Hello,

We run machining halls in several countries, and we operate and repair all our machines ourselves. To load and unload lathes we need a six-axis robot arm on a floor pedestal, with a two-jaw clamp gripper. We expect to take about 1,000 a year. This is a middle-priced product: the purchase price counts, but so does every hour that a cell stands still.

The arm must carry 40 kg at its flange, gripper included, and reach 2.55 m from its vertical axis to the wrist centre. The chucks sit 1.4 m above the floor, and it needs its full reach at that height. Our blanks are 430 mm wide, weigh up to 15 kg and are often oily. A blank must not drop when air or power fails. We also want to mount up to 15 kg of our own equipment on the upper arm.

The arm must turn a whole circle about its vertical axis. If the control fails, something solid has to stop it there. The three main axes should reach 150°/s and the hand 300°/s.

The floor plate may take 850 by 850 mm, and everything together may weigh 800 kg. Coolant and chips are everywhere, so the arm itself must meet IP 67. Drives and safety control stand in a separate cabinet, which is not part of this order. It supplies 480 V three-phase and 24 V. The mean draw should stay at 1.5 kW. We have air at 6 bar.

Our other tools must fit the same flange: six M10 threads on an 80 mm circle, a 50 H7 pilot and an 8 H7 pin, following ISO 9409-1.

Our own fitters must be able to change any motor in the cell without taking the arm apart, and to free a jammed arm one joint at a time. After a year without power the arm must still know its position.

Regards,
Head of Maintenance and Automation

**Design reasoning**

**What the reach does to the joints**

The worst static case is the arm stretched out level with 40 kg in the hand and 15 kg on the elbow. I take the load at the gripper's middle, 335 mm ahead of the wrist centre. With my estimated link masses, axis 2 then holds about 3,300 N m. Axis 3 holds about 9.81 × (40 × 1.61 + 25 × 1.27 + 30 × 0.6) = 1,120 N m for load, wrist and tube. The wrist sees 40 × 9.81 × 0.357 = 140 N m if all the load hangs at the jaw pads.

**Shoulder at chuck height**

The links are 1,095 mm and 1,270 mm, with offsets of 175 mm at shoulder and elbow. Stretched, that gives 175 + 1,095 + √(1,270² + 175²) = 2,552 mm. With the arm's foot on the floor, axis 2 would lie 495 mm up, and reach at 1.4 m would shrink to about 2.37 m. An 885 mm pedestal puts axis 2 at 1,380 mm, so the full reach is there at the chucks.

The pedestal is a folded shell and a rolled front of 6 mm steel, welded between two plates. The top plate is ground and drilled after welding, because heat moves it. Twelve M20 anchors hold the floor plate. For an emergency stop I allow an estimated 14 kN m at the arm's foot. The three feet stand at least 408 mm from the opposite tipping edge, so each of two M16 screws takes about 17 kN.

**Three large joints**

Each large joint uses a bought cycloidal reducer with its own main bearings. The alternative is gears and separate bearings in each casting, which means more bores to align and more parts to stock.

Motor 2 gives 27 N m × 161 × 0.85 = 3,700 N m, about a tenth over the static load. Motor 3 gives 12 × 145 × 0.85 = 1,480 N m. At 175°/s they turn at about 4,700 and 4,230 rpm, below their 5,000 rpm limit.

Axis 1 has a hollow reducer, so the wiring can rise through the middle. Its motor stands beside the axis and drives through 32:136 teeth and 35:1, 149:1 in all. At 175°/s it turns at about 4,340 rpm.

**A stop that allows a whole turn**

A fixed block would take its own width out of the circle. I use a 30 mm square pin that rocks 18° either way, so the frame's lug can push it over and arrive from the other side. It yields at 72 kN on a 74 mm lever and bends 38°, which absorbs 72 × 0.074 × 0.66 = 3.5 kJ. The stretched arm at full speed carries about ½ × 800 × 3.05² = 3.7 kJ, which leaves 0.2 kJ to the brake. A failed control may not drop the brake and may keep driving. With a peak of 4,000 N m at the axis, and 49 mm of lug travel at a radius of 222 mm, that adds 4,000 × 49 / 222 = 0.9 kJ. A thicker pin must take all 4.6 kJ; its size, and the force on base and lug, have to be worked out.

**Wrist motors behind the elbow**

Three motors of about 4 kg each could sit in the wrist. That would add about 150 N m to axes 2 and 3 and make the part that enters the lathe bulky. I put them in the elbow housing.

Axis 4 turns the forearm tube through two spur stages, 50:1. Its motor gives 3.2 × 50 = 160 N m before losses, about 150 after them, against 140. The last wheel is split, and eight springs press its halves apart with about 123 N m to take out backlash.

Two concentric shafts in the tube drive 4:60 hypoid pairs in the wrist. Axis 5 gets 83:1. Axis 6 adds a bevel pair and gets 67:1. Bending the wrist also turns motor 6, by 50 turns for each turn of axis 5. The controller must allow for that.

The tube is 100 mm across with a 9 mm wall. At its front bearing, 860 N m on a section modulus of 53,800 mm³ gives 16 MPa. Two taper roller bearings carry it, 95 mm over their outer faces.

**Holding an oily blank**

The pads stand 460 mm apart when open and 410 mm when closed, so a 430 mm blank has 15 mm of room on each side. Each 40 mm cylinder pulls (1,257 − 113) × 0.6 = 686 N at 6 bar. With two faces and a friction of 0.2, that holds 274 N against a blank of 147 N. At full stretch and speed the blank pulls outward with 15 × 3.05² × 2.89 = 403 N as axis 1 turns, and with 15 × (3.05² × 1.10 + 6.1² × 1.61) = 1,050 N when axes 2 and 3 swing the same way. So the jaws need lips that hold it by shape. Their form has to be worked out, clear of the chuck and within the 15 mm of room.

One large cylinder on one moving jaw would be simpler, but the blank's centre would shift with its width. Two racks and a pinion keep both jaws centred. Piloted check valves trap the air when supply or current fails.

**Castings, sheet and gears for 1,000 a year**

Sand casting suits this volume, because patterns cost far less than dies for parts this large. Base, turning frame, lower arm, tube and tilt housing are ductile iron, for stiffness in little room. Elbow housing and wrist fork are A356 aluminium, because their mass hangs far out. All get draft, about 3 mm of machining stock and cored hollows.

Most flat covers and brackets are laser-cut. The gripper's structure is 6061 aluminium, screwed together. The fast spur gears are tempered 42CrMo4, hobbed last on their ground bores. The slow, heavily loaded last stage of axis 4 is case-hardened 16MnCr5. Hypoid and bevel pairs are bought as lapped sets.

**Wires that twist, hoses that do not**

One harness rises loose through axis 1 and twists over 360 mm. The air hose has a rotary union there. A conduit carries both along the lower arm into the elbow.

From the elbow's front, a hose and a five-core cable follow the forearm. They have 965 mm between clips about 825 mm apart, and the slack winds round the tube as axis 4 turns. A bought rotary feed-through takes air and signals across axis 6.

**Building and repairing it**

The base goes on the pedestal first, then frame, lower arm, upper arm and wrist. The upper arm, wrist and gripper are built on benches. The harness comes with its bay cover and goes in before the connector box and elbow cover close.

Motors 1 and 2 are outside. Motor 3 comes out through a 174 mm hatch, and the wrist motors through the rear cover. The arm must be propped first, because each motor contains its joint's brake. Six guarded buttons on the base release the brakes one at a time. A freed joint can sink, so the arm must be propped then too.

**Check against the brief**

The changes asked for above and below are not yet in the model that follows. Those to stop pin, jaws, check valves and brake release must be in before it is released.

- 40 kg at the flange: met by static calculation on axes 2, 3 and 5, if the gripper's estimated 22 kg with feed-through is counted in it. Not shown on axis 4, where 140 of 150 N m rests on estimated losses; these, and the torque to accelerate, have to be worked out. A 40 kg blank on top would put axis 2 at about 3,880 N m, over its rating.
- 15 kg of equipment: met. It is in the axis 2 load, adds 15 × 9.81 × 0.17 = 25 N m to axis 3, which has 360 to spare, and the elbow's roof has M8 threads.
- Reach 2.55 m at 1.4 m: met, 2,552 mm.
- Blanks, 430 mm and 15 kg: size met. Grip missed at full speed; on oily blanks it is to be tested. The pads sit 198 mm below the cylinders, so 136 N m tips each jaw's two carriages, also to be tested.
- No drop on failure: provided for at rest by the check valves; leakage over time is to be tested. Missed in fast moves until the jaws have lips. A torn jaw hose also frees the blank, so the check valves must move onto the cylinders.
- Whole turn: met, -180° to 180°. Solid stop: missed, since the pin takes only 3.5 of the 4.6 kJ; the new one is to be tested.
- Main axes 150°/s: met, 175°/s.
- Hand 300°/s: met alone, at 360°/s. Missed in some combined moves: it falls to about 250°/s when the wrist bends and the forearm turns, both at 250°/s and the unhelpful way. The forearm's turn reaches motor 6 through 60:18 teeth. The controller must then slow the bend to 170°/s, as 300 × 67 + 170 × 50 + 250 × 60 / 18 = 29,400°/s is within the motor's 30,000.
- Floor plate: met, 760 × 770 mm. Mass: met by estimate, 705 kg.
- IP 67 for the arm: to be tested. Joints have lip seals, O-rings or gaskets.
- Supply: met for 480 V, 24 V and 6 bar. Mean draw of 1.5 kW: to be tested.
- Flange pattern: met, six M10 on 80 mm, 50 mm pilot, 8 mm pin. On the feed-through, tools need screws 48 mm longer.
- Motor change: met, with the arm propped. Freeing joints: met while 24 V is present, missed without it. The buttons need a backup battery, kept charged, that can lift one brake.
- Position after a year: met by estimate, 8.5 Ah / 0.4 mA = 2.4 years.
- Price: not costed; quotes are needed before release.
- Standstill: not shown; repairs have to be timed.

Three more points stay open. Axes 4 and 5, both rated at 150 N m, have only about 7% of static margin. Above 123 N m in one direction the springs of axis 4 give way and some backlash returns. The load can reach 140 N m, so they must be stronger, unless the buyer, still to be asked, can work with that play. The tempered gears save tooth grinding, but their wear life must be proved.

design.py (build123d, millimetres) builds the pieces and their assembly, and ends with product, the parts list, where each made piece names the folder of its shop programs. Its other words: bodies: what moves as one, the first standing still; joins: how the copies of a body hold; joints: a tree, each at 0 in the pose drawn; stops: copies that meet at the end of a range; couples: gears, screws, belts and cables; followers: pushed along until they touch; order: each copy with the way it comes from, and how far; show: about six seconds of the product at work; stands: false if it is held, hung or bolted down; mounted: what a wall, door or bench holds; pushed: stays until it is moved on; yearly: how many are made in a year; spec: the ratings, loads, sizes and flows of such a product; drives: what moves each axis; tools: tool points with their payload; harnesses: wires and cables with their ends, holds and runs, cut to length; tolerances: datums, sizes and fits that matter, by piece. Part 1 of 5:

FILE: design.py
"""Six-axis industrial robot, 40 kg at 2.55 m, on a welded pedestal, with a two-jaw clamp gripper."""

import math
from bisect import bisect
from functools import cache
from itertools import accumulate
from typing import NamedTuple

from build123d import *


FRONT, REAR, LEFT, RIGHT, UP, DOWN = (1, 0, 0), (-1, 0, 0), (0, 1, 0), (0, -1, 0), (0, 0, 1), (0, 0, -1)
PITCH = {3: 0.5, 4: 0.7, 5: 0.8, 6: 1, 8: 1.25, 10: 1.5, 12: 1.75, 14: 1.5, 16: 2}  # M14 is the oil plugs' fine thread
CLEAR = {3: 3.4, 4: 4.5, 5: 5.5, 6: 6.6, 8: 9, 10: 11, 12: 13.5, 16: 17.5}
CAP_HEAD = {3: (5.5, 2.5), 4: (7, 3), 5: (8.5, 4), 6: (10, 5), 8: (13, 6), 10: (16, 8), 12: (18, 10), 16: (24, 14)}  # ISO 4762: head, key
BUTTON_HEAD = {4: (7.6, 2.2, 2.5), 5: (9.5, 2.75, 3), 6: (10.5, 3.3, 4)}  # ISO 7380: head, height, key
DRILL_POINT = 140
DRAFT = 1.5
STOCK = 3  # machining stock on castings
LEAD = 0.5  # lead-in chamfers
EDGE_BREAK = 0.4  # cut edges that a hand meets are broken by this much
SEAL_RAMP = (2.25, 5)  # ISO 6194: where a shaft enters a lip seal, depth and length of its lead-in
TIGHT = 0.03  # press fits: the shaft is at least this much over its bore
K5 = 0.01  # bearing seats on shafts stand this much over their size
PLAY = 0.04  # spigots: the shaft is this much under its bore
SEAT_PLAY = 0.06  # milled seats of the reducers are this much over their size
COVER_PLAY = 0.1  # spigots of the round covers are this much under their bore
GASKET, GASKET_T = 1.2, 1.5  # flat gaskets: squeezed, and as cut
FACE_GROOVES = {1.5: (2, 1.1), 2: (3, 1.5)}  # O-rings in faces, by cord: the groove's width and depth
END_PLAY = 0.5  # a shaft between two ball bearings floats by this much: one seat is so much deeper than its bearing
SHIM = 0.5  # shims are drawn at their middle size, and chosen at assembly
MESH_PLAY = 0.4  # of the module: the seat of a motor with a pinion is this much over its pilot, and the motor is slid into mesh


class Holes(NamedTuple):
    """Like holes: their mouths, the way out of the metal, and a spot face or counterbore (diameter, height) above each."""
    at: list
    out: tuple
    d: float
    depth: float
    kind: str = "drill"
    seat: tuple = None
    point: float = DRILL_POINT
    fine: float = None

    @property
    def pitch(self):
        return self.fine or PITCH.get(self.d)


class Bore(NamedTuple):
    """A round seat or face: the middle of its floor, and its height from there. cored: the opening that is there before. island: what stays standing in it."""
    at: tuple
    out: tuple
    d: float
    height: float
    cored: float = 0
    fit: bool = False
    island: float = 0


class Pocket(NamedTuple):
    """A milled pocket or face: a point of its floor, and its corners (u, v, radius) about that point."""
    at: tuple
    out: tuple
    corners: list
    height: float
    open: bool = False


class Groove(NamedTuple):
    """An O-ring's groove in a face: a point of that face, and corners (u, v, radius) that its middle line passes spread outside."""
    at: tuple
    out: tuple
    corners: list
    spread: float = 0
    cord: float = 2


class Round(NamedTuple):
    """A turned piece from z = start: its steps as (diameter, up to z), grooves as (root diameter, from z, to z), and the z of each shoulder that enters a lip seal."""
    outside: list
    inside: list = ()
    start: float = 0
    grooves: list = ()
    ramps: list = ()


class Gear(NamedTuple):
    module: float
    teeth: int
    width: float
    shift: float = 0

    @property
    def tip(self):
        return self.module * (self.teeth + 2 + 2 * self.shift)


class Motor(NamedTuple):
    square: float
    length: float
    pilot: float
    circle: float
    screw: int
    shaft: float
    reach: float


class Reducer(NamedTuple):
    """z = 0 is the face on which the case seats; the spigot lies below it, the carrier's face above."""
    flange: float
    thick: float
    spigot: float
    deep: float
    carrier: float
    face: float
    case_bolts: tuple
    carrier_bolts: tuple


def plane(at=(0, 0, 0), out=UP, turn=0):
    """The plane through at that looks along out. Its u runs along y on planes that look along x, else along x."""
    c, s = math.cos(math.radians(turn)), math.sin(math.radians(turn))
    return Plane(at, x_dir=(0, c, s) if out[0] else (c, 0, s) if out[1] else (c, s, 0), z_dir=out)


def polar(radius, angle):
    return radius * math.cos(math.radians(angle)), radius * math.sin(math.radians(angle))


def ring(at, out, circle, angles, first=0):
    """Points on a bolt circle, at these angles or so many evenly spaced."""
    angles = [first + 360 * k / angles for k in range(angles)] if isinstance(angles, int) else angles
    return [tuple(Vector(at) + plane(at, out, a).x_dir * circle / 2) for a in angles]


def oblong(u0, u1, v0, v1, radius=0):
    return [(u0, v0, radius), (u1, v0, radius), (u1, v1, radius), (u0, v1, radius)]


def centred(size, radius=0):
    return oblong(-size[0] / 2, size[0] / 2, -size[1] / 2, size[1] / 2, radius)


def round_groove(at, out, d, cord=2):
    return Groove(at, out, centred((d, d), d / 2), cord=cord)


def clip_loop(d):
    """Middle of the bundle in a P-clip to DIN 3016, from the clip's seat under its screw."""
    return d / 2 + 11, 0, d / 2 + CLIP_BAND


def shifted(points, way, by=1):
    return [tuple(Vector(p) + Vector(way) * by) for p in points]


def passing(tapped, grip, seat=None):
    """The clearance holes of the piece, grip thick, that screws hold on these tapped holes."""
    return Holes(shifted(tapped.at, tapped.out, grip), tapped.out, CLEAR[tapped.d], grip + 1, seat=seat)


def mating(reamed, depth):
    """The other piece's holes for the dowels in these."""
    return reamed._replace(out=tuple(-v for v in reamed.out), depth=depth)


def sync_hole(at, out):
    """Each joint has one on either side. At zero the two lie in one plane with the axis, and take the pins of the calibration gauge"""
    return Holes([at], out, 6, 7, "ream")


def centres(a, b):
    return a.module * (a.teeth + b.teeth) / 2


def meshing(a, b, toward, turn=0):
    """How far gear b is turned to mesh with gear a, which is turned by turn and sees b at the angle toward."""
    return toward + 180 + 180 / b.teeth - (turn - toward) * a.teeth / b.teeth


# ---- Skeleton
FOOT, FLOOR_PLATE, TOP_PLATE = 885, 20, 24.6  # the top plate is ground flat from 25 after welding
COLUMN = FOOT - FLOOR_PLATE - TOP_PLATE
SHOULDER_X, SHOULDER_Z, LOWER_ARM, ELBOW_RISE, FOREARM, HAND = 175, 495, 1095, 175, 1270, 135

# ---- Drives
MOTOR_1, MOTOR_2 = Motor(130, 268, 110, 145, 8, 28, 51), Motor(160, 222, 130, 165, 10, 32, 50)
MOTOR_3, WRIST_MOTOR = Motor(130, 200, 110, 145, 8, 24, 40), Motor(80, 175, 70, 90, 5, 15, 46)
MOTOR_FLANGE, MOTOR_PILOT = 12, 5
REDUCER_2 = Reducer(295, 28, 250, 55, 220, 46, (273, 16, 12), (176, 12, 16))  # bolts: circle, number, thread
REDUCER_3 = Reducer(222, 22, 182, 62, 156, 40, (202, 12, 10), (124, 12, 12))
RATIO_1, RATIO_2, RATIO_3 = 35, 161, 145
HYPOID_WHEEL, HYPOID_STARTS = Gear(2.1, 60, 18), 4  # the module is the pinion's axial one
HYPOID_RATIO = HYPOID_WHEEL.teeth / HYPOID_STARTS
PINION_1, CENTRE_GEAR = Gear(2, 32, 24), Gear(2, 136, 22)
WRIST_PINION, COUNTER_GEAR, GEAR_5, GEAR_6 = Gear(1, 18, 14), Gear(1, 132, 12), Gear(1, 100, 12), Gear(1, 60, 12)
COUNTER_PINION, GEAR_4, WRIST_GEAR = Gear(1.5, 17, 34, 0.4), Gear(1.5, 116, 16, -0.4), Gear(1.5, 40, 12)
BEVEL_PINION, BEVEL_WHEEL, BEVEL_PLAY = Gear(3.25, 15, 14), Gear(3.25, 20, 14), 0.02  # lapped, and both shimmed, to this backlash
BEVEL_SPLINE, FLANGE_SPLINE = Gear(1, 22, 15), Gear(1, 26, 15.5)  # involute splines that carry axis 6
BACKLASH = 0.06  # of the module
BEARINGS = {  # name: designation, bore, outside, width
    "Tube": ("tapered roller bearing 32920 to ISO 355, 100 x 140 x 25", 100, 140, 25),
    "Counter": ("BEARING 6203", 17, 40, 12),
    "Outer shaft": ("BEARING 6005", 25, 47, 12),
    "Inner shaft": ("BEARING 6902", 15, 28, 7),
    "Pinion": ("double-row angular contact bearing 3202, 15 x 35 x 15.9", 15, 35, 15.9),
    "Tilt": ("angular contact bearing 71816, 80 x 100 x 10", 80, 100, 10),
    "Bevel": ("double-row angular contact bearing 3205, 25 x 52 x 20.6", 25, 52, 20.6),
    "Nose": ("tapered roller bearing 32008 X to ISO 355, 40 x 68 x 19", 40, 68, 19),
    "Tail": ("tapered roller bearing 32006 X to ISO 355, 30 x 55 x 17", 30, 55, 17),
}
CUPS = {"Tube": 20, "Nose": 14.5, "Tail": 13}  # ISO 355: width of the outer ring
KEYS = {15: (5, 5, 3, 14), 20: (6, 6, 3.5, 14)}  # DIN 6885 by shaft: width, height, depth in the shaft, length
CONDUIT, TRUNK, BRANCH, DRESS = 25, 21, 14, 11  # outside of the harnesses where clips squeeze them
CLIP_BAND, CLIP_WIDTH, CLIP_TAB = 2.5, 15, 2
PORT_THREAD, PORT_PITCH, PORT_DEEP = 16, 1.5, 14  # M16 x 1.5 of the air and signal ports for the tool
AIR_PORT, SIGNAL_PORT = (13, 18, 4, -PORT_DEEP), (15, 13, 11, 4, 8)  # the nose and its height, the bore and its floor, the insert

# ---- Pedestal, from the floor under axis 1
COLUMN_REAR, COLUMN_SIDE, COLUMN_CORNER, COLUMN_NOSE, COLUMN_WALL, COLUMN_BEND = -394, 292, 92, 268, 6, 14
TOP_LAND = 8
FLOOR_OUTLINE = oblong(-470, 290, -385, 385, 15)
ANCHORS = [(x, y, FLOOR_PLATE) for x in (-425, -270, -115, 40) for y in (-345, 345)] + [(x, s * y, FLOOR_PLATE) for x, y in ((195, 345), (250, 235)) for s in (-1, 1)]
ANCHOR_HOLE, FLOOR_WINDOW, TOP_WINDOW = 22, 420, 300

# ---- Base, from the middle of the foot
BASE_DRUM = [(0, -STOCK), (222, -STOCK), (219, 96, 10), (200, 118, 10), (162, 118, 4), (159, 74, 4), (0, 74)]
BASE_HOLLOW = [(0, -20), (210, -20), (207, 91, 6), (194, 106, 6), (174, 106, 4), (171, 50, 8), (0, 50)]
BOX_REAR, BOX_SIDE, BOX_TOP, BOX_WALL, SWING = -335, 180, 160, 11, 190
FEET = [((276, 0), 0), ((-178, 256), 90), ((-178, -256), -90)]  # tip and heading
FOOT_PAD, FOOT_WIDTH, FOOT_RIB = 30, 104, 11
FOOT_BOLTS = Holes([tuple((Pos(*tip) * Rot(0, 0, a) * Pos(-24, y, FOOT_PAD)).position) for tip, a in FEET for y in (-22, 22)], UP, CLEAR[16], FOOT_PAD + 1, seat=(28, 6))
FOOT_DOWELS = Holes([tuple((Pos(*tip) * Rot(0, 0, a) * Pos(-30, 0, 0)).position) for tip, a in FEET[1:]], DOWN, 12, FOOT_PAD + 6, "ream")
FOOT_JACKS = Holes([tuple((Pos(*tip) * Rot(0, 0, a) * Pos(-30, 0, -6)).position) for tip, a in FEET], DOWN, 8, FOOT_PAD + 12, "tap")  # clamping holes for the mill; the side ones become the dowel holes
CARRIER_1_Z, CARRIER_1, DECK_UNDER = 70, 260, 52
CARRIER_1_TAPS = Holes(ring((0, 0, CARRIER_1_Z), UP, 200, 9), DOWN, 16, 26, "tap")
GUIDE_D, GUIDE_BORE, GUIDE_Z, GUIDE_TOP = 70, 60, 55, 284
GUIDE_TUBE = Round([(GUIDE_D + 3 * TIGHT, GUIDE_TOP - GUIDE_Z)], [(GUIDE_BORE, GUIDE_TOP - GUIDE_Z)], ramps=[GUIDE_TOP - GUIDE_Z])
BOX_WINDOW = oblong(-160, 160, 28, 138, 24)
BOX_TAPS = Holes([(BOX_REAR, y, z) for y in (-165, 0, 165) for z in (19, 147)], REAR, 6, 12, "tap")
PLATE_SEAT = BOX_TOP - 2
PANEL_AT, PANEL, PANEL_T, GUARD_T = (-282, 98, PLATE_SEAT), (80, 140), 3, 4
PANEL_TAPS = Holes([(PANEL_AT[0] + x, PANEL_AT[1] + y, PLATE_SEAT) for x in (-30, 30) for y in (-63, 63)], UP, 5, 10.5, "tap")
BRAKE_BOARD, BOARD_T, BRAKE_STANDOFF = (58, 100), 1.6, 10
BRAKE_HOLES = [(x, y) for x in (-24, 24) for y in (-45, 45)]
BUTTONS = [(x, y) for y in (30, 10, -10) for x in (-11, 11)]
BUTTON_HOLE, GUARD_HOLE = 12, 16
PANEL_WINDOW = centred((BRAKE_BOARD[0] + 6, BRAKE_BOARD[1] + 6), 6.5)
PANEL_GROOVE = Groove(PANEL_AT, UP, PANEL_WINDOW, 3.5)
# The stop pin, a square bar, rocks in a cored pocket, so that axis 1 makes a whole turn. In an overrun the frame's lug strikes it 74 above the end of the
# pocket's flank. It yields at 72 kN, bends 38 degrees round that flank, takes up 3.5 kJ, and is replaced; its pivot is drawn by the thread in its end
STOP_AT, STOP_BAR, STOP_TAIL, STOP_LENGTH, STOP_LEAN, STOP_BENT = (-222, 0, 41), 30, 18, 165, 18, 56
STOP_PIN_HOLE = Holes([(STOP_BAR / 2, 0, 0)], FRONT, 16.2, STOP_BAR + 1)
STOP_SLOT, STOP_FLOOR, STOP_BACK, STOP_KNEE, STOP_BEND_ROOM, STOP_BLOCK = STOP_BAR + 2, STOP_AT[2] - 25, -252, 62, 244, 72
STOP_PIVOT, PIVOT_L, PIVOT_PROUD = Holes([(STOP_BACK, *STOP_AT[1:])], REAR, 16, 64, "ream", (22, 3)), 65, 2
PIVOT_TAP = Holes([(0, 0, 0)], DOWN, 8, 16, "tap")
ANGLE_AT, ANGLE_LEGS, ANGLE_T, ANGLE_L = (STOP_BACK - 5, -72, 50), (30, 50), 5, 64  # carries the harness's clip beside the stop; it comes out through the rear
ANGLE_TAPS = Holes([(STOP_BACK, ANGLE_AT[1] + y, 86) for y in (-22, 22)], REAR, 6, 11, "tap")
SUMP, DECK_GROOVE = (146, 2), round_groove((0, 0, CARRIER_1_Z), UP, 156)
BASE_DRAIN = Holes([(-16, 217, 58)], LEFT, 14, 15, "tap", (24, 5))  # axis 1's oil leaves from under the reducer
DRAIN_WAYS = [Holes([(BASE_DRAIN.at[0][0], 66, CARRIER_1_Z - SUMP[1])], UP, 10, 11, point=118), Holes(BASE_DRAIN.at, LEFT, 12, 152, point=118)]
BASE_RIB, BASE_RIB_T, BASE_RIBS = [(192, 118), (215, 118, 5), (218, 92), (192, 92)], 9, [s * a for s in (-1, 1) for a in range(27, 118, 18)]
BASE_SYNC = sync_hole((0, 191, 118), UP)
BOTTOM_PLATE, BOTTOM_T, BOTTOM_AT, BOTTOM_OPENING = 430, 3, (0, 0, 7), 380
BOTTOM_BEAD, BOTTOM_BEAD_ARC = [(199, 7), (216, 7), (216, 62), (209, 62), (199, 25)], 240  # runs from the front foot round the drum, and feeds the bosses and the ribs' roots
BOTTOM_GROOVE, BOTTOM_TAPS = round_groove(BOTTOM_AT, DOWN, 392), Holes(ring(BOTTOM_AT, DOWN, 412, 8, 22.5), DOWN, 6, 11, "tap")
BASE_CLIP_TAP = Holes([(ANGLE_AT[0] + 18, ANGLE_AT[1] + clip_loop(TRUNK)[0], ANGLE_AT[2])], DOWN, 6, ANGLE_T + 2, "tap")
EARTH_TAP = Holes([(-300, -150, 83)], REAR, 6, 12, "tap", (16, 4))

# ---- Connector box
LID_REAR, LID_RIM, LID_WALL, LID_BOTTOM = -400, BOX_REAR - GASKET, 5, 6
LID_OUTLINE = oblong(-BOX_SIDE + 1, BOX_SIDE - 1, LID_BOTTOM, BOX_TOP, 12)
SOCKET_AT, SOCKET_PLATE, SOCKET_PLATE_T = (-378, 40, 67), (204, 66), 5
SOCKET_PLATE_TAPS = Holes([(SOCKET_AT[0], SOCKET_AT[1] + y, SOCKET_AT[2] + z) for y in (-94, 94) for z in (-24, 24)], REAR, 5, 9, "tap")
SOCKET_WINDOW = centred((172, 48), 7)
SOCKET_GROOVE = Groove(SOCKET_AT, REAR, SOCKET_WINDOW, 3.5)
POWER_SOCKET_U, POWER_CUTOUT, POWER_PITCH = 28, (86, 35), (103, 32)  # size 16 B bulkhead housing
SIGNAL_SOCKET_U, SIGNAL_CUTOUT, SIGNAL_PITCH = -71, 20, (20, 20)  # M23 flange socket
TOOL_INLETS = [(-43, v) for v in (-13, 13)]  # air, signals
SMB_AT, SMB = (-384, -118, 83), (84, 104)
SMB_HOLES = [(u, v) for u in (-36, 36) for v in (-46, 46)]
SMB_TAPS = Holes([(SMB_AT[0], SMB_AT[1] + u, SMB_AT[2] + v) for u, v in SMB_HOLES], FRONT, 3, 8, "tap", point=118)
BATTERY_AT, BATTERY, BATTERY_PITCH = (SMB_AT[0], 80, 131), (62, 28, 28), 76
BATTERY_TAPS = Holes([(BATTERY_AT[0], BATTERY_AT[1] + s * BATTERY_PITCH / 2, BATTERY_AT[2]) for s in (-1, 1)], FRONT, 3, 8, "tap", (16, 3))
# Pins of the boards' connectors
BRAKE_PINS = [f"BRAKE{n}" for n in range(1, 7)] + ["RELEASE", "+24V_BRAKE"] + ["0V_BRAKE"] * 8
SERIAL_PINS = ["+24V", "GND", "RX+", "RX-", "TX+", "TX-"]
RESOLVER_PINS = ["EXC+", "EXC-", "GND", "SIN{}+", "SIN{}-", "GND", "COS{}+", "COS{}-", "GND"]  # three pairs, each with its screen
RESOLVER_PLUGS = {"J2": (1, 2), "J3": (3, 4), "J5": (5, 6)}
BATTERY_PINS = ["VBAT", "GND"]

# ---- Turning frame, from the middle of the foot
FRAME_Z, CASE_1, CASE_1_SPIGOT, FRAME_FLANGE = 150, 368, 284, 19
FRAME_NECK = [(0, 140), (184, 140), (184, 171, 3), (153, 174, 5), (153, 282, 16), (55, 291), (0, 294)]
CABLE_WAY, GUIDE_ROOM = 56, GUIDE_TOP + 3
FRAME_HOLLOW = [(0, 100), (139, 104), (139, 176), (142, 180), (142, 268, 4), (34, 268), (34, GUIDE_TOP), (CABLE_WAY / 2, GUIDE_TOP), (CABLE_WAY / 2, 302, 10), (31, 310, 6), (28, 340, 6), (16, 348), (0, 348)]
CASE_1_ANGLES = [s * a for s in (-1, 1) for a in range(45, 136, 18)]
CASE_1_TAPS = Holes(ring((0, 0, FRAME_Z), UP, 340, CASE_1_ANGLES), UP, 12, 24, "tap")
FRAME_JACKS = Holes(ring((0, 0, FRAME_Z - 6), DOWN, 340, [54, 126, 234, 306]), DOWN, 8, 32, "tap")  # clamping holes for the mill, which later jack the frame off its reducer
MOTOR_1_AT = (-centres(PINION_1, CENTRE_GEAR), 0, 290)
MOTOR_1_LOBE = [(0, 224), (46, 227, 6), (53, 242), (86, 272, 6), (86, 300), (0, 300)]
MOTOR_1_TAPS = Holes(ring(MOTOR_1_AT, UP, MOTOR_1.circle, 4, 45), UP, MOTOR_1.screw, 15, "tap")
MOTOR_1_GROOVE = round_groove(MOTOR_1_AT, UP, MOTOR_1.pilot + 10)
PILLAR = [(178, 40, 150, -50, 56, 3), (240, -50, 186, -74, 78, 3.5), (300, -58, 228, -72, 84, 4), (360, -40, 272, -52, 82, 4), (440, -2, 304, -24, 78, 4), (500, 30, 304, -18, 52, 4)]  # z, x from, x to, y from, y to, fullness
PILLAR_WALL = 14
# The cable bay is a closed tower over axis 1. Its cover is part of the harness: it carries the fittings of all five conduits, the clip that ends
# the 360 mm in which the wires twist, and the rotary union that keeps the air hose from twisting
TOWER, TOWER_BACK, BAY_FLOOR, BAY_RIM = [(-52, 280), (68, 280), (68, 426), (96, 446), (96, 486), (-52, 486, 10)], -28, -18, 88
CABLE_BAY, BAY_COVER_EDGE, BAY_COVER_T = [(-36, 308, 22), (54, 308, 22), (30, 470, 22), (-36, 470, 22)], oblong(-50, 66, 294, 484, 8), 10
BAY_GROOVE, BAY_TAPS = Groove((0, BAY_RIM, 0), RIGHT, CABLE_BAY, 5), Holes([(x, BAY_RIM, z) for x in (-41, 57) for z in (303, 475)], LEFT, 6, 12, "tap")
OUTLET_AT = (0, BAY_RIM + BAY_COVER_T, 368)
FITTING_TAPS, CONDUIT_FITTING = Holes([(x, OUTLET_AT[1], z) for x in (-16, 16) for z in (425, 453)], LEFT, PORT_THREAD, BAY_COVER_T + 3, "tap", fine=PORT_PITCH), Round([(PORT_THREAD, 0), (18.5, 24)], [(11, 6), (BRANCH, 24)], -9)
CLIP_POST, CLIP_POST_STUD, UNION = 75, 8, (4, BRANCH, 44)  # standoffs under the two clips; the union's bore, outside and length
CLIP_POST_TAPS = Holes([(-clip_loop(TRUNK)[0], BAY_RIM, 405), (20 + clip_loop(BRANCH)[0], BAY_RIM, 334)], RIGHT, 6, BAY_COVER_T + 2, "tap")
STOP_LUG, STOP_LUG_ROOT = ([(140, 168), (244, 168, 4), (244, 200, 4), (178, 246), (140, 246)], 19), ([(136, 166), (200, 166, 4), (200, 200, 4), (168, 236), (136, 236)], 34)  # side view, half width
REDUCER_2_AT, MOTOR_2_AT = (SHOULDER_X, -20, SHOULDER_Z), (SHOULDER_X, 88, SHOULDER_Z)
SHOULDER_DRUM = [(0, -23), (150, -23), (151, 0), (150, 30, 12), (112, 74, 8), (110, 91), (0, 91)]
SHOULDER_HOLLOW = [(0, -50), (121, -50), (122, 0), (120, 41, 6), (96, 65, 6), (62, 65), (60, 120), (0, 120)]
CASE_2_TAPS = Holes(ring(REDUCER_2_AT, RIGHT, *REDUCER_2.case_bolts[:2]), RIGHT, REDUCER_2.case_bolts[2], 25, "tap")
MOTOR_2_TAPS = Holes(ring(MOTOR_2_AT, LEFT, MOTOR_2.circle, 4, 45), LEFT, MOTOR_2.screw, 16, "tap")
DAMPER_2_TAP = Holes(ring((SHOULDER_X, -118, SHOULDER_Z), RIGHT, 360, [240]), RIGHT, 6, 11, "tap")
FRAME_CLIP_TAP = Holes([(0, -157, 232)], RIGHT, 6, 10, "tap", (30, 5))
SEAL_1_Z, CENTRE_GEAR_Z, SLEEVE_D, SLEEVE_BORE, SLEEVE_PILOT = 279, 240, 118, 76, 84
SLEEVE_TAPS = Holes(ring((0, 0, 0), UP, 101, 6), UP, 8, 16, "tap")
CENTRE_WHEEL = Round([(CENTRE_GEAR.tip, CENTRE_GEAR.width)], [(SLEEVE_PILOT, 12), (236, CENTRE_GEAR.width)])
BRACKET_T, BRACKET_CLIP = 6, (-92, 78)
BRACKET_TAPS = Holes([(0, 157, z) for z in (222, 250)], LEFT, 6, 10, "tap", (26, 5))
FRAME_PLUGS = [Holes([(-25, -105, 283)], UP, 14, 18, "tap", (24, 8)), Holes([(SHOULDER_X, 46, SHOULDER_Z + 128)], UP, 14, 22, "tap", (24, 24)),
               Holes(shifted([MOTOR_2_AT], DOWN, 97), LEFT, 14, 28, "tap"), Holes([(42, 153, CENTRE_GEAR_Z + 10)], LEFT, 14, 24, "tap", (30, 5))]  # filler 1, filler 2, drain 2, level 1
FRAME_SYNC = [sync_hole((0, CASE_1 / 2, FRAME_Z + 10), LEFT), sync_hole((SHOULDER_X + 151, 18, SHOULDER_Z), FRONT)]

# ---- Lower arm, from axis 2
ARM_PARTING, ARM_WALL = -150, 10
ARM_ROWS = [(0, -120, 120, -177, -68, 4), (120, -114, 114, -178, -68, 4), (350, -102, 102, -182, -82, 3.6), (620, -93, 93, -190, -104, 3.4), (860, -88, 88, -198, -119, 3.4), (LOWER_ARM, -86, 86, -202, -124, 3.4)]
SHOULDER_HUB = [(0, -73), (58, -73, 5), (66, -63, 3), (133, -63, 6), (136, ARM_PARTING), (135, -182, 8), (0, -182)]
SHOULDER_HUB_HOLLOW = [(0, -92), (120, -92, 8), (121, -160, 6), (107, -160), (106, -182), (104, -225), (0, -225)]
ELBOW_HUB = [(0, -119), (100, -119, 5), (101, ARM_PARTING), (99, -206, 10), (0, -206)]
ELBOW_HUB_HOLLOWS = [[(0, -202), (41, -202, 8), (45, -146, 4), (79, -146, 4), (82, -203, 4), (86, -207), (85, -230), (0, -230)], [(0, -186), (22, -186, 6), (30, -119), (29, -95), (0, -95)]]
ARM_JACKS = Holes([(x, -72, 0) for x in (-40, 40)], LEFT, 8, 24, "tap")  # clamping holes for the mill, which later jack the arm off its reducer
ARM_PLUG = Holes([(0, -200, LOWER_ARM)], RIGHT, 14, 18, "tap")
ARM_SEAT_2, ARM_FLOOR_2, ARM_FLOOR_3 = REDUCER_2_AT[1] - REDUCER_2.face, 24, 22
REDUCER_3_AT = (0, -82, 0)
ARM_SEAT_3 = REDUCER_3_AT[1] - REDUCER_3.face
CARRIER_2_TAPS = Holes(ring((0, ARM_SEAT_2, 0), RIGHT, *REDUCER_2.carrier_bolts[:2]), RIGHT, REDUCER_2.carrier_bolts[2], 28, "tap")
CARRIER_3_TAPS = Holes(ring((0, ARM_SEAT_3, LOWER_ARM), RIGHT, *REDUCER_3.carrier_bolts[:2]), RIGHT, REDUCER_3.carrier_bolts[2], 22, "tap")
HUB_COVER, HUB_COVER_T, HUB_COVER_Y, HUB_COVER_CIRCLE = 246, 6, -176, 230
HUB_COVER_TAPS = Holes(ring((0, HUB_COVER_Y, 0), RIGHT, HUB_COVER_CIRCLE, 6, 30), RIGHT, 6, 10, "tap", point=118)
HUB_CLIP = (26, 52)
ARM_GROOVE = round_groove((0, ARM_SEAT_3, LOWER_ARM), LEFT, 87)
ARM_CLIP_TAPS = Holes([(22, -190, 430), (36, -196, 660), (46, -202, 880)], RIGHT, 6, 10, "tap", point=118)
ARM_EQUIPMENT_TAPS = Holes([(-5, -182, 165), (-5, -182, 200), (-12, -190, 500), (-6, -200, 790)], RIGHT, 6, 8, "tap", point=118)
DRAIN_3_CIRCLE, DRAIN_3_ANGLE = 136, 255  # between two screws of reducer 3's carrier, which is bored through there
ARM_DRAIN = Holes(ring((0, ARM_SEAT_3 - ARM_FLOOR_3, LOWER_ARM), RIGHT, DRAIN_3_CIRCLE, [DRAIN_3_ANGLE]), RIGHT, 10, 10, "tap", fine=1)
ARM_DRAIN_GROOVE = round_groove(shifted(ARM_DRAIN.at, LEFT, ARM_FLOOR_3)[0], LEFT, 13.5, 1.5)
ARM_SYNC = [sync_hole((134, -78, 0), FRONT), sync_hole((0, -130, LOWER_ARM + 101), UP)]
CORE_HOLES, CORE_PLUG, CORE_PLUG_T = [(0, -103, 520), (0, -127, 890)], 56, 5
DAMPER_POST, DAMPER, DAMPER_STRETCH, DAMPER_CAP, DAMPER_CAP_T = 50, (68, 44), 2, 58, 3  # rubber rings on cast posts

# ---- Elbow housing, from axis 3
ELBOW_SIDE = [(-163, -68, 40), (-45, -131, 80), (70, -131, 100), (215, 6, 40), (215, 314, 40), (20, 335, 300), (-136, 303, 40), (-181, 212, 60), (-181, 70, 100)]
ELBOW_RIGHT, ELBOW_LEFT, ELBOW_EDGE, ELBOW_WALL, COVER_WALL, RIM = -98, 218, 30, 7, 5, -120
NOSE_END, NOSE = 285, [(0, 178), (95, 178), (95, 215), (91, 288), (0, 291)]
NOSE_ROOT = [(0, 178), (130, 178), (130, 187), (94.9, 222, 22), (93, 240), (0, 240)]  # the blend between nose and housing
RIM_BEAD = (19, 20, 266)  # inside the rim, and feeds the lugs of the cover's screws: its wall, its width, its upper ends
COVER_TAPS = Holes([(RIM, y, z) for y in (ELBOW_RIGHT + 12, ELBOW_LEFT - 13) for z in (255, 160, 65)] + [(RIM, y, -70) for y in (-25, 140)], REAR, 6, 14, "tap")
COVER_GRIP, COVER_BACK = 9, -177
MOTOR_3_AT = (0, REDUCER_3_AT[1] + REDUCER_3.deep, 0)
CASE_3_TAPS = Holes(ring(REDUCER_3_AT, RIGHT, *REDUCER_3.case_bolts[:2]), RIGHT, REDUCER_3.case_bolts[2], 21, "tap")
DAMPER_3_TAP = Holes(ring((0, -172, 0), RIGHT, 318, [37.5]), RIGHT, 6, 11, "tap")
POST_3_ROOT = [(0, -46), (26, -46), (30, -62, 20), (44, -75), (44.5, -80), (0, -80)]
HATCH_AT, HATCH_BORE = (0, ELBOW_LEFT - 4, 0), 174  # motor 3 is changed through it
HATCH = Round([(HATCH_BORE - COVER_PLAY, 0), (198, 4)], [(HATCH_BORE - 12, -1)], -7, [(HATCH_BORE - 3.1, -4.9, -2.2)])
HATCH_TAPS = Holes(ring(HATCH_AT, LEFT, 187, 6), LEFT, 5, 7.5, "tap")
CLAMP_TAPS = Holes(ring((NOSE_END, 0, ELBOW_RISE), FRONT, 160, 8, 22.5), FRONT, 6, 14, "tap")
INLET_AT, INLET_BORE, INLET_BEND, INLET_FLANGE, INLET_NECK = (212, -38, 44), 32, 38, 6, 16
INLET_SIZE, INLET_GROOVE = (48, 62), round_groove(INLET_AT, FRONT, 40)
INLET_TAPS = Holes([(INLET_AT[0], INLET_AT[1] + y, INLET_AT[2] + z) for y in (-17, 17) for z in (-25, 25)], FRONT, 5, 11.5, "tap")
TOOL_OUTLETS = Holes([(209, y, 36) for y in (100, 140)], FRONT, PORT_THREAD, PORT_DEEP, "tap", (26, 6), fine=PORT_PITCH)  # air, signals
NOSE_TAP = Holes([(274, 90.5, ELBOW_RISE)], LEFT, 6, 10, "tap")  # for the first clip of the dress pack
ELBOW_SYNC = [sync_hole((0, ELBOW_RIGHT, 120), RIGHT), sync_hole((NOSE_END - 8, 0, ELBOW_RISE + 92), UP)]
EQUIPMENT_TAPS = Holes([(170, y, 328) for y in (30, 100)], UP, 8, 16, "tap", (26, 4))
TOP_FLUTES = [Pocket((-70, y, 314), UP, oblong(-70, 55, -13, 13, 12), 22) for y in (85, 150)]
ROOF_PAD = (14, 116, 301)  # under these threads and the oil filler: y from, y to, underside. It runs from the bulkhead to the front wall, which feed it
ELBOW_PLUGS = [Holes([(146, 65, 315)], UP, 14, 18, "tap", (24, 8)), Holes([(155, ELBOW_LEFT - 2, 105)], LEFT, 14, 18, "tap", (24, 4))]
# The wrist's gearbox in the elbow
BULKHEAD, BULKHEAD_T, MOTOR_PLATE_T, MOTOR_5_SINK, GEARBOX_FLOOR, GEARBOX_FRONT = 108, 12, 28, 15, 69, 180
FRONT_WALL, RIB_T, TOP_RIBS, TOP_RIB_Z = 190, 10, (-40, 5), 268  # the wall under the nose is 25 thick, and ribs tie it to the bulkhead
SIDE_RIB = [(BULKHEAD, ELBOW_LEFT), (BULKHEAD, 174), (140, 174), (FRONT_WALL, 131), (200, 131), (200, ELBOW_LEFT)]
SEAT_WALL, SEAT_WEB = 15, [(ELBOW_RIGHT, -120), (-10, -120), (-30, -60, 30), (-30, 20, 40), (20, 60), (ELBOW_RIGHT, 60)]  # round reducer 3; the bulkhead runs on down beside its seat
GEARBOX_WINDOW = [(-54, 140, 20), (-10, 83, 30), (170, 83, 58), (170, 267, 67), (-54, 267, 75)]
MOTOR_PLATE = [(-74, 140, 12), (-47, 118, 12), (-47, 56, 12), (178, 56, 12), (178, 286, 24), (-74, 286, 24)]
MOTOR_PLATE_TAPS = Holes([(BULKHEAD, y, z) for y, z in ((-62, 232), (-52, 270), (55, 279), (160, 270), (68, 68), (-28, 66))], REAR, 6, 13.5, "tap")
MOTOR_PLATE_GROOVE = Groove((BULKHEAD, 0, 0), FRONT, GEARBOX_WINDOW, 4)
MOTOR_PLATE_DOWELS = Holes([(BULKHEAD, y, z) for y, z in ((-30, 275), (84, 70))], REAR, 6, 9, "ream")
COUNTER_Y, MOTOR_4_ANGLE = centres(COUNTER_PINION, GEAR_4), -63
MOTOR_FACE = BULKHEAD - MOTOR_PLATE_T
MOTOR_4_AT = ring((MOTOR_FACE, COUNTER_Y, ELBOW_RISE), FRONT, 2 * centres(WRIST_PINION, COUNTER_GEAR), [MOTOR_4_ANGLE])[0]
MOTOR_5_AT = (MOTOR_FACE + MOTOR_5_SINK, 0, ELBOW_RISE - centres(WRIST_PINION, GEAR_5))
MOTOR_6_AT = (MOTOR_FACE, 0, ELBOW_RISE + centres(WRIST_PINION, GEAR_6))
WRIST_MOTORS = [MOTOR_4_AT, MOTOR_5_AT, MOTOR_6_AT]
WRIST_MOTOR_TAPS = Holes([p for at in WRIST_MOTORS for p in ring(at, REAR, WRIST_MOTOR.circle, 4, 45)], REAR, WRIST_MOTOR.screw, 9.5, "tap")
WRIST_MOTOR_GROOVES = [round_groove(at, REAR, WRIST_MOTOR.pilot + 6, 1.5) for at in WRIST_MOTORS]
GEAR_6_X, GEAR_5_X, GEAR_4_X = 113, 128, 152
# The tube's taper rollers stand back to back on a spacer. Their cups go into the warmed housing, where the clamp ring's spigot squeezes them
# against a shoulder; the axis 4 wheel draws the cones together through the tube shim, which sets the preload.
CUP_BACKS, CUP_SEAT, CAGE_ROOM = (209, 254), 139.92, 135
CUP_FACES, CONE_BACKS = ((CUP_BACKS[0] - width, CUP_BACKS[1] + width) for width in (CUPS["Tube"], BEARINGS["Tube"][3]))
# The countershaft takes its wheel and both bearings under the bench press. It comes in off its axis, so that the front bearing passes the axis 4 wheel,
# moves across into mesh, and is pushed forward into its seat in the front wall
COUNTER_SEAT, COUNTER_ASIDE, COUNTER_PUSH = 194, 9, 17.5
COUNTER_FLOOR, COUNTER_REAR_SEAT = COUNTER_SEAT + BEARINGS["Counter"][3], BEARINGS["Counter"][3] + END_PLAY
COUNTERSHAFT = Round([(17 + K5, BULKHEAD), (20 + TIGHT, 133), (21.5, 177 - COUNTER_PINION.width), (COUNTER_PINION.tip, 177), (21.5, COUNTER_SEAT), (17 + K5, COUNTER_FLOOR - 0.5)], start=96.5)
COUNTER_WHEEL = Round([(COUNTER_GEAR.tip, COUNTER_GEAR.width), (36, 20)], [(20, 20)])
# Axis 4's wheel is split. Its ring is wound one tooth against eight die springs, and floats on shoulder screws. The two halves then press on opposite
# flanks of the pinion with 125 N m. The countershaft enters the ring first, and is turned until it slides on into the wheel.
WHEEL_4_WEB, WHEEL_4_PILOT, WHEEL_4_END, RING_4_GRIP = 16, (104, 8), CONE_BACKS[0] - SHIM - GEAR_4_X, 9.9
WHEEL_4 = Round([(WHEEL_4_PILOT[0] - PLAY, WHEEL_4_PILOT[1]), (GEAR_4.tip, WHEEL_4_PILOT[1] + GEAR_4.width), (112, WHEEL_4_END)], [(60, WHEEL_4_WEB), (100 + PLAY, WHEEL_4_END)])
RING_4 = Round([(GEAR_4.tip, GEAR_4.width)], [(WHEEL_4_PILOT[0], GEAR_4.width)])
RING_4_TAPS = Holes(ring((0, 0, WHEEL_4_PILOT[1]), UP, 124, 8), DOWN, 6, GEAR_4.width + 2, "tap")
SHOULDER_SCREW, SHOULDER_HEAD, RING_4_FLOAT = (8, 10, 11), (13, 5.5), 0.5  # ISO 7379: shoulder, its length, length of the thread
DIE_SPRING, SPRING_CIRCLE, SPRING_SEAT, SPRING_ANGLES = (6.3, 12.5, 25), 140, (17.5, 6.4, 2.3), [22.5 + 45 * k for k in range(8)]  # bore, outside, free length; seat: width, depth, corner
SPRING_WIND = math.pi * SPRING_CIRCLE / GEAR_4.teeth
KEYED_HUB, KEYED_BORE, OUTER_GEAR_SEAT = 27, 15 + K5 - TIGHT, 24.5
INNER_SEATS = [(28, 7), (26, 15)]  # in both gears of the outer shaft: the inner shaft's bearing, and its seal
WHEEL_5 = Round([(GEAR_5.tip, GEAR_5.width), (38, 37), (31.5, 40)], [(INNER_SEATS[0][0], INNER_SEATS[0][1] + END_PLAY), INNER_SEATS[1], (OUTER_GEAR_SEAT, 40)])
WHEEL_6 = Round([(GEAR_6.tip, GEAR_6.width), (KEYED_HUB, 15)], [(KEYED_BORE, 15)])
BEARING_SPACER = Round([(139.8, CUP_BACKS[1] - CUP_BACKS[0])], [(130, CUP_BACKS[1] - CUP_BACKS[0])])
CLAMP_GAP, CLAMP_GRIP = 0.5, 9
CLAMP_RING = Round([(139.8, CLAMP_GAP), (180, 16)], [(CAGE_ROOM, CONE_BACKS[1] - NOSE_END), (124, 4), (130, 16)], CUP_FACES[1] - NOSE_END, [(136.8, -4.7, -2)])

# ---- Forearm tube, from axis 4 above axis 3
TUBE_START, TUBE_SHOULDER, WRIST_REAR = GEAR_4_X + WHEEL_4_WEB, 303, -200
TUBE_END = FOREARM + WRIST_REAR
TUBE_SKIN = [(0, 163), (53, 165), (53, 275), (58, 277), (58, 297), (82, 301), (82, 312, 6), (60, 410, 300), (50, 500, 400), (50, 1015, 30), (54, 1036), (54, 1060), (0, 1060)]
TUBE_HOLLOW = [(0, 100), (33, 102), (33, 205), (41, 220), (41, 314), (68, 318, 4), (51, 408), (41, 500), (41, 990), (33, 1006), (33, 1136), (0, 1138)]
TUBE_JOURNAL = [(30, TUBE_START), (50 - LEAD, TUBE_START), (50 + K5, TUBE_START + LEAD), (50 + K5, CONE_BACKS[1]), (54, CONE_BACKS[1]), (55, CONE_BACKS[1] + 2), (55, TUBE_SHOULDER), (86, TUBE_SHOULDER)]
TUBE_TAPS = Holes(ring((TUBE_START, 0, 0), REAR, 86, 10), REAR, 6, 16, "tap")
CARRIER = Round([(72 - PLAY, 28)], [(47, 12.2), (40, 21), (32, 28)])  # a slip fit on retaining compound, which leaves the bearing its clearance
FRONT_CARRIER_X = 1044
WRIST_SIDE, WRIST_TOP, WRIST_EDGE, TUBE_FLANGE = 94, 75, 24, 14
WRIST_SECTION = [(s * y, s * z, r) for s in (1, -1) for y, z, r in ((WRIST_SIDE, 71, WRIST_EDGE), (0, 73.5, 0), (-WRIST_SIDE, 71, WRIST_EDGE))]
NOTCH_D, NOTCH_WIDTH, NOTCH_Z = 80, 20, 89  # seats of the wrist screws' heads
TUBE_SYNC = sync_hole((TUBE_SHOULDER + 6, 0, 82), UP)
# Both drive shafts step down to each end: seal track, bearing seat, gear seat
OUTER_SHAFT = Round([(OUTER_GEAR_SEAT + 2 * TIGHT, TUBE_START), (25 + K5, TUBE_START + 12), (28, TUBE_START + 24), (30, FRONT_CARRIER_X - 24), (28, FRONT_CARRIER_X - 12), (25 + K5, FRONT_CARRIER_X),
                     (OUTER_GEAR_SEAT + 2 * TIGHT, FRONT_CARRIER_X + 23)], [(20, FRONT_CARRIER_X + 23)], TUBE_START - 23)
SHAFT_GEAR_X, INNER_SPACER = 1083, (15.1, 21, 3)
INNER_SHAFT = Round([(15 + K5, GEAR_5_X + INNER_SEATS[0][1]), (17, SHAFT_GEAR_X - INNER_SEATS[0][1]), (15 + K5, 1105)], start=109)

# ---- Wrist, from its centre
CHEEK, CHEEK_SEAT, GAP, TILT_SIDE = 94, 86, 42, 40
THROAT = [(130, -110), (130, 110), (-142, 110), (-72, 10, 10), (-72, -19, 10), (-125, -110)]
WRIST_TAPS = Holes([(WRIST_REAR, s * y, z) for y, z in ((60, 61), (22, -62)) for s in (-1, 1)], REAR, 10, 24, "tap")
WRIST_DOWELS = Holes([(WRIST_REAR, y, 34) for y in (-76, 76)], REAR, 8, 12, "ream")
WRIST_COVER = Round([(157 - COVER_PLAY, 0), (182, 4), (154, 8)], [(146, 2)], -7, [(153.9, -4.9, -2.2)])
CHEEK_TAPS = [Holes(ring((0, out[1] * CHEEK_SEAT, 0), out, 169, 8, 22.5), out, 5, 10, "tap") for out in (LEFT, RIGHT)]
WRIST_PLUG = Holes([(-142, 0, WRIST_TOP - 3)], UP, 14, 16, "tap")
PLUG_RECESS = Pocket(WRIST_PLUG.at[0], UP, centred((48, 70), 6), 4)
DRESS_TAP, DRESS_SLOPE = Holes([(-176, WRIST_SIDE, 34)], LEFT, 6, 10, "tap"), 20  # for a clip of the dress pack
FORK_SYNC, TILT_SYNC = sync_hole((0, GAP + 8, CHEEK - 1), UP), [sync_hole((0, 28, 55.5), UP), sync_hole((78, 0, 39), UP)]
FLANGE_SYNC = sync_hole((0, 50, HAND - 8), LEFT)
# Air and signals cross axis 6 in a rotary feed-through. A torque arm under the tilt housing holds its stator and the dress pack's last clip
FEED_L, FEED_CORE, FEED_RING, FEED_RECESS, TORQUE_ARM_Z, TORQUE_ARM_T = 48, 96, 116, 7, -42, 6
FEED_BOX = (172, 192, 80, 122, TORQUE_ARM_Z, -6)
TORQUE_PAD, TORQUE_TAPS = oblong(30, 90, TORQUE_ARM_Z - 2, -30, 3), Holes([(x, 0, TORQUE_ARM_Z) for x in (61, 79)], DOWN, 6, 12, "tap")
STATOR_TAP, TORQUE_CLIP = Holes([(182, 96, TORQUE_ARM_Z)], DOWN, 6, 12, "tap"), (95, 126)
STATOR_INLETS = [(FEED_BOX[0], TORQUE_CLIP[1] - clip_loop(DRESS)[0], TORQUE_ARM_Z + z) for z in (28, 10)]  # air, signals
# The wrist's inside
HYPOID_OFFSET = 22
PINION_Y = math.sqrt(centres(WRIST_GEAR, WRIST_GEAR) ** 2 - HYPOID_OFFSET ** 2)
PINION_ANGLE = math.degrees(math.atan2(-HYPOID_OFFSET, PINION_Y))
GEAR_FLOOR, GEAR_STAGGER, NEEDLE_X, PINION_TIP = -165, 15, -104, -55.5
HYPOID_HEEL, HYPOID_BACK, HYPOID_TROUGH = 76, 78, (110, 58)  # the wheel's outer radius and its back; inside diameter and floor of the trough in which its teeth run
PINION_SHANK, PINION_NOSE, PINION_CONE, PINION_RUN_OUT = 18, 15, 17.5, (19.5, 27)  # lengths from the tip
THREAD_DEPTH, THREAD_LAND, THREAD_FLANKS, ROOT_ROOM, HYPOID_PLAY = 3.8, 1.9, (30, 15), 0.4, 0.08
GEAR_ROOM = [(-88.5, -54.7, 32), (-47, -54.7, 32), (0, -30, 20), (47, -54.7, 32), (88.5, -54.7, 32), (88.5, 0.3, 32), (0, 35.2, 32), (-88.5, 0.3, 32)]
OIL_WAY, OIL_WAY_X = (60, 76, 8, 24), (-116, -66)  # cored from the fork's oil room into each cheek: y from, y to, z from, z to; its ends
WRIST_GROOVE = Groove((TUBE_END, 0, 0), FRONT, [(y, z if y else z + math.copysign(12, z), r) for y, z, r in GEAR_ROOM], 2, 1.5)
PINION_AXES = [(0, s * PINION_Y, -HYPOID_OFFSET) for s in (1, -1)]
RETAINER, RETAINER_BORE, RETAINER_T, RETAINER_NIP = 58, 29, 3, 0.2  # the bearing's outer ring, 0.12 narrower at worst, stands so far out of its seat
PINION_SEAT, PINION_SHOULDER = GEAR_FLOOR + RETAINER_NIP, GEAR_FLOOR + BEARINGS["Pinion"][3]
NEEDLE, NEEDLE_SEAT, NEEDLE_WAY = (24, 16), 23.97, 24.5  # drawn cup HK1816: outside and width, its R6 seat in light metal, and the bore that leads there
RETAINER_TAPS = Holes([p for at in shifted(PINION_AXES, FRONT, PINION_SEAT) for p in ring(at, REAR, 46, 4, 45)], REAR, 5, 11, "tap")
WRIST_WHEEL = Round([(WRIST_GEAR.tip, WRIST_GEAR.width), (KEYED_HUB, 19)], [(KEYED_BORE, 19)])

SHAFT_GEAR = Round([(WRIST_GEAR.tip, WRIST_GEAR.width), (38, 36), (31.5, SHAFT_GEAR_X - FRONT_CARRIER_X)], [*INNER_SEATS, (OUTER_GEAR_SEAT, SHAFT_GEAR_X - FRONT_CARRIER_X)])
GEAR_SPACER = Round([(21, GEAR_STAGGER)], [(15.2, GEAR_STAGGER)])
TILT_REAR, TILT_NOSE, TILT_D, TILT_DRUM = -54, 116, 78, 112
TILT_HOLLOW = [(0, -92), (31, -90), (31, -12), (24, -8), (24, 46), (21, 48), (21, 90), (31, 92), (31, 150), (0, 152)]
TRUNNION_ANGLES, TRUNNION_CIRCLE, TRUNNION_GRIP = [s * a for s in (-1, 1) for a in (30, 75, 120)], 66, 19.5
TRUNNION_TAPS = [Holes(ring((0, out[1] * TILT_SIDE, 0), out, TRUNNION_CIRCLE, TRUNNION_ANGLES), out, 6, 12.5, "tap") for out in (LEFT, RIGHT)]
TRUNNION = Round([(56 - PLAY, 0), (80 + 2 * K5, 22 + SHIM), (86, 26)], [(52 - 2 * K5, 18.6), (44, 26)], -3, ramps=[0])
TILT_DOWEL = Holes([(TRUNNION_CIRCLE / 2, TILT_SIDE, 0)], LEFT, 6, 8, "ream")
TILT_SEAT = 99.95  # the tilt bearings go into the warmed fork, whose light metal then grips their outer rings
TILT_SEAL_Y, TILT_BEARING_Y, CHEEK_FLOOR, BEVEL_BEARING_Y, WHEEL_WEB_Y = 43, 52, 63, 38, 74
NOSE_BEARING_X, TAIL_BEARING_X, BEVEL_FACE, BEVEL_BACK = 88, 32, 17, 33
TILT_BORE, PRELOAD_SPACER = 70, Round([(35, 10)], [(30.2, 10)])  # the spacer is ground to the length that preloads the flange's taper rollers
TAIL_CUP_X = TAIL_BEARING_X + BEARINGS["Tail"][3]
FLANGE_SHAFT = Round([(FLANGE_SPLINE.tip, -3), (29.8, TAIL_BEARING_X - 1), (30 + K5, TAIL_CUP_X + PRELOAD_SPACER.outside[0][1]), (36, 86), (40 + K5, 107), (50, 119), (100, HAND)], [(0, HAND - 8), (50, HAND)],
                     -BEVEL_FACE - FLANGE_SPLINE.width, [(23, -BEVEL_FACE, -3)])
FLANGE_SPACER_L = TAIL_BEARING_X - SHIM + BEVEL_FACE  # the flange shim ahead of it sets the bevel wheel
FLANGE_SPACER = Round([(36, FLANGE_SPACER_L)], [(30.2, FLANGE_SPACER_L)])
TOOL_TAPS = Holes(ring((0, 0, HAND), UP, 80, 6), UP, 10, 19, "tap")
TOOL_DOWEL = Holes(ring((0, 0, HAND), UP, 80, [270]), UP, 8, 9, "ream")  # opposite the calibration hole
FLANGE_END_TAP = Holes([(0, 0, FLANGE_SHAFT.start)], DOWN, 8, 16, "tap")

# ---- Gripper, from the middle between its jaws, on axis 6
GRIPPER_X, ADAPTER_L, BACK_T, ADAPTER_GRIP = 200, 19, 15, 7
ADAPTER_FLANGE = 12  # screwed from the wrist's side, so that the gripper comes off whole
ADAPTER = Round([(50 - PLAY, 0), (105, ADAPTER_L - ADAPTER_FLANGE), (148, ADAPTER_L), (50 - PLAY, ADAPTER_L + 5)], [(38, ADAPTER_L + 5)], -6)
BACK_X = FEED_L + ADAPTER_L - GRIPPER_X
BACK_TAPS, BACK_DOWEL = Holes(ring((BACK_X, 0, 0), REAR, 134, [0, 55, 125, 180, 235, 305]), REAR, 8, BACK_T + 2.5, "tap"), Holes([(BACK_X, 0, -58)], REAR, 8, 9, "ream")
BACK_OUTLINE = [(-256, 66, 6), (-256, 0, 6), (-150, 0, 20), (-70, -68, 20), (70, -68, 20), (150, 0, 20), (256, 0, 6), (256, 66, 6)]
DECK_TOP, DECK_T, DECK_SIDE, DECK_FRONT = 48, 12, 256, 135
DECK_EDGE_TAPS = Holes([(BACK_X + BACK_T, s * y, DECK_TOP - DECK_T / 2) for y in (78, 115, 170, 230) for s in (-1, 1)], REAR, 6, 16, "tap")
DECK_DOWELS = Holes([(BACK_X + BACK_T, y, DECK_TOP - DECK_T / 2) for y in (-200, 200)], REAR, 6, 9, "ream")
RIB_TAPS = Holes([(DECK_FRONT, y, DECK_TOP - DECK_T / 2) for y in (-222, -74, 74, 222)], FRONT, 6, 14, "tap")
DECK_RIB_T, DECK_RIB_TOP, RIB_LUG = 6, 84, (20, 12, 122)  # a lug over each screw: half its foot, half its tip, and its top
GUSSET_Y, GUSSET_T, GUSSET_OUTLINE = 100, 12, [(0, 0), (70, 0), (70, -22, 6), (22, -62, 6), (0, -62)]  # from the corner between back plate and deck
GUSSET_TAPS = [Holes([(x, 0, 0) for x in (24, 61)], UP, 6, 15, "tap"), Holes([(0, 0, z) for z in (-28, -52)], REAR, 6, 12, "tap")]
RAIL_X, RAIL_L, RAIL_W, RAIL_H, RAIL_PITCH, RAIL_GRIP = 75, 500, 20, 17.5, 60, 9  # size 20 profile rail
RAIL_HOLES = [RAIL_PITCH * (k - 3.5) for k in range(8)]
RAIL_TAPS = Holes([(s * RAIL_X, y, DECK_TOP) for s in (-1, 1) for y in RAIL_HOLES], UP, 5, DECK_T + 2, "tap")
CARRIAGE_Y, CARRIAGE, CARRIAGE_H = 211, (44, 77), 30
CARRIAGE_TAPS = Holes([(x, y, CARRIAGE_H) for x in (-16, 16) for y in (-18, 18)], UP, 5, 7, "tap")
JAW_Y, JAW_T, JAW_OUTLINE, STROKE = 285, 12, oblong(-95, 95, -145, 98, 6), 25
JAW_TOP_TAPS, JAW_TOP, JAW_TOP_T = Holes([(x, JAW_Y + JAW_T / 2, JAW_OUTLINE[2][1]) for x in (-45, 45)], UP, 5, 12, "tap"), 62, 6
# A rack on each jaw and one pinion under the deck keep the jaws centred
JAW_PINION, RACK_SIZE, RACK_Z, RACK_END, RACK_GAPS = Gear(1.5, 30, 15), 15, 20.8, -13, range(-2, 9)
RACK_X, RACK_PITCH = JAW_PINION.module * JAW_PINION.teeth / 2, math.pi * JAW_PINION.module
RACK_BACK = RACK_X - JAW_PINION.module + RACK_SIZE
RACK_TAP = Holes([(RACK_SIZE / 2 - RACK_BACK, JAW_Y, RACK_Z + RACK_SIZE / 2)], LEFT, 8, 16, "tap")
JAW_WHEEL, PINION_AXLE = Round([(JAW_PINION.tip, JAW_PINION.width)], [(12.05, JAW_PINION.width)]), Holes([(0, 0, DECK_TOP)], UP, 12, DECK_T + 1, "ream")
RACK_GUIDE_SIZE, RACK_GUIDE_T = (96, 50), 24
RACK_GUIDE_TAPS = Holes([(x, y, DECK_TOP - DECK_T) for x in (-42, 42) for y in (-17, 17)], DOWN, 5, DECK_T + 2, "tap")
SHOE_T, SHOE_HEEL = 20, -28
SHOE_TAPS = Holes([(x, JAW_Y - CARRIAGE_Y, CARRIAGE_H + SHOE_T / 2) for x in (-10, 10)], LEFT, 8, 20, "tap")
CYLINDER_Y, CYLINDER_Z, CYLINDER, CYLINDER_L, CYLINDER_PORTS = 128, 76, 54.5, 70, (8.2, 61.8)  # ISO 21287, bore 40
CYLINDER_TAPS = Holes([(x, CYLINDER_Y, CYLINDER_Z + z) for x in (-19, 19) for z in (-19, 19)], RIGHT, 6, 12, "tap")
MOUNT_T, MOUNT_W = 15, 56
MOUNT_TAPS = Holes([(x, CYLINDER_Y - MOUNT_T / 2, DECK_TOP) for x in (-8, 8)], DOWN, 8, 16, "tap")
BAR_L, BAR_H, BAR_T, BAR_Z, PAD = 270, 40, 25, -122, (40, 30, 23)
BAR_TAPS = Holes([(x, JAW_Y, BAR_Z) for x in (-60, 60)], LEFT, 8, BAR_T + 3, "tap")
PAD_TAPS = Holes([(x, JAW_Y, BAR_Z) for x in (-112, 0, 112)], LEFT, 8, BAR_T + 3, "tap")
VALVE, VALVE_TAPS = (96, 40, 38), Holes([(x, 0, DECK_TOP) for x in (-36, 36)], UP, 4, DECK_T + 2, "tap")
COUPLING_AT, COUPLING = (0, -76, DECK_TOP - DECK_T), (40, 64, 28)
COUPLING_TAPS = Holes([(COUPLING_AT[0], COUPLING_AT[1] + y, COUPLING_AT[2]) for y in (-26, 26)], DOWN, 4, DECK_T + 2, "tap")
DECK_PORT = Holes([(-47, -62, DECK_TOP)], UP, 24, DECK_T + 1)
POST_AT, POST = (-43, 235, DECK_TOP), Round([(16, 160)])
POST_TAPS = [Holes([(0, 0, 0)], DOWN, 6, 16, "tap"), Holes([(0, 0, POST.outside[0][1])], UP, 4, 10, "tap")]
SENSOR, SENSOR_OFFSET, LENS_OFFSET = (20, 56, 12), 18, 40  # its middle and its lens, from the post
SIGHT_HOLE = Holes(shifted([POST_AT], RIGHT, LENS_OFFSET), UP, 14, DECK_T + 1)  # the sensor looks down through it at the part between the jaws
HOSE_HOLE = Holes([(-102, 8, DECK_TOP)], UP, 14, DECK_T + 1)


# ---- Sketches and features that many pieces share
def outline(corners, on=Plane.XY, inset=0):
    """A face through corners (u, v) or (u, v, radius)."""
    points = [Vector(c[0], c[1]) for c in corners]
    edges, ends = [], []
    for before, here, after, corner in zip(points[-1:] + points, points, points[1:] + points[:1], corners):
        radius = corner[2] if len(corner) > 2 else 0
        a, b = (before - here).normalized(), (after - here).normalized()
        half = math.radians(a.get_angle(b)) / 2
        ends.append((here + a * radius / math.tan(half), here + (a + b).normalized() * radius * (1 / math.sin(half) - 1), here + b * radius / math.tan(half)) if radius else (here,))
    for this, following in zip(ends, ends[1:] + ends[:1]):
        if len(this) > 1:
            edges.append(Edge.make_three_point_arc(*this))
        if (following[0] - this[-1]).length > 1e-6:
            edges.append(Edge.make_line(this[-1], following[0]))
    face = Face(Wire(edges).offset_2d(-inset) if inset else Wire(edges))
    return on * (face if face.normal_at().Z > 0 else -face)


def spin(profile, on=Plane.XY, mode=Mode.ADD):
    """Revolves corners (radius, height) about the plane's normal."""
    revolve(outline(profile, Plane(on.origin, x_dir=on.x_dir, z_dir=-on.y_dir)), Axis(on.origin, on.z_dir), mode=mode)


def spun(profile, on=Plane.XY):
    with BuildPart() as solid:
        spin(profile, on)
    return solid.part


def boss(at, out, d, above, below, mode=Mode.ADD, draft=2 * DRAFT):
    """A cast boss round at, d across at its top, with draft."""
    spin([(0, above), (d / 2, above), (d / 2 + (above + below) * math.tan(math.radians(draft)), -below), (0, -below)], plane(at, out), mode)


def post_radius(below):
    """A damper's post, so far from its faced tip."""
    return DAMPER_POST / 2 + below * math.tan(math.radians(DRAFT))


def damper_post(tap, length):
    spin([(0, STOCK), (post_radius(-STOCK), STOCK), (post_radius(length), -length), (0, -length)], plane(tap.at[0], tap.out))


def post_face(tap):
    return Bore(tap.at[0], tap.out, DAMPER_POST + 4, STOCK)
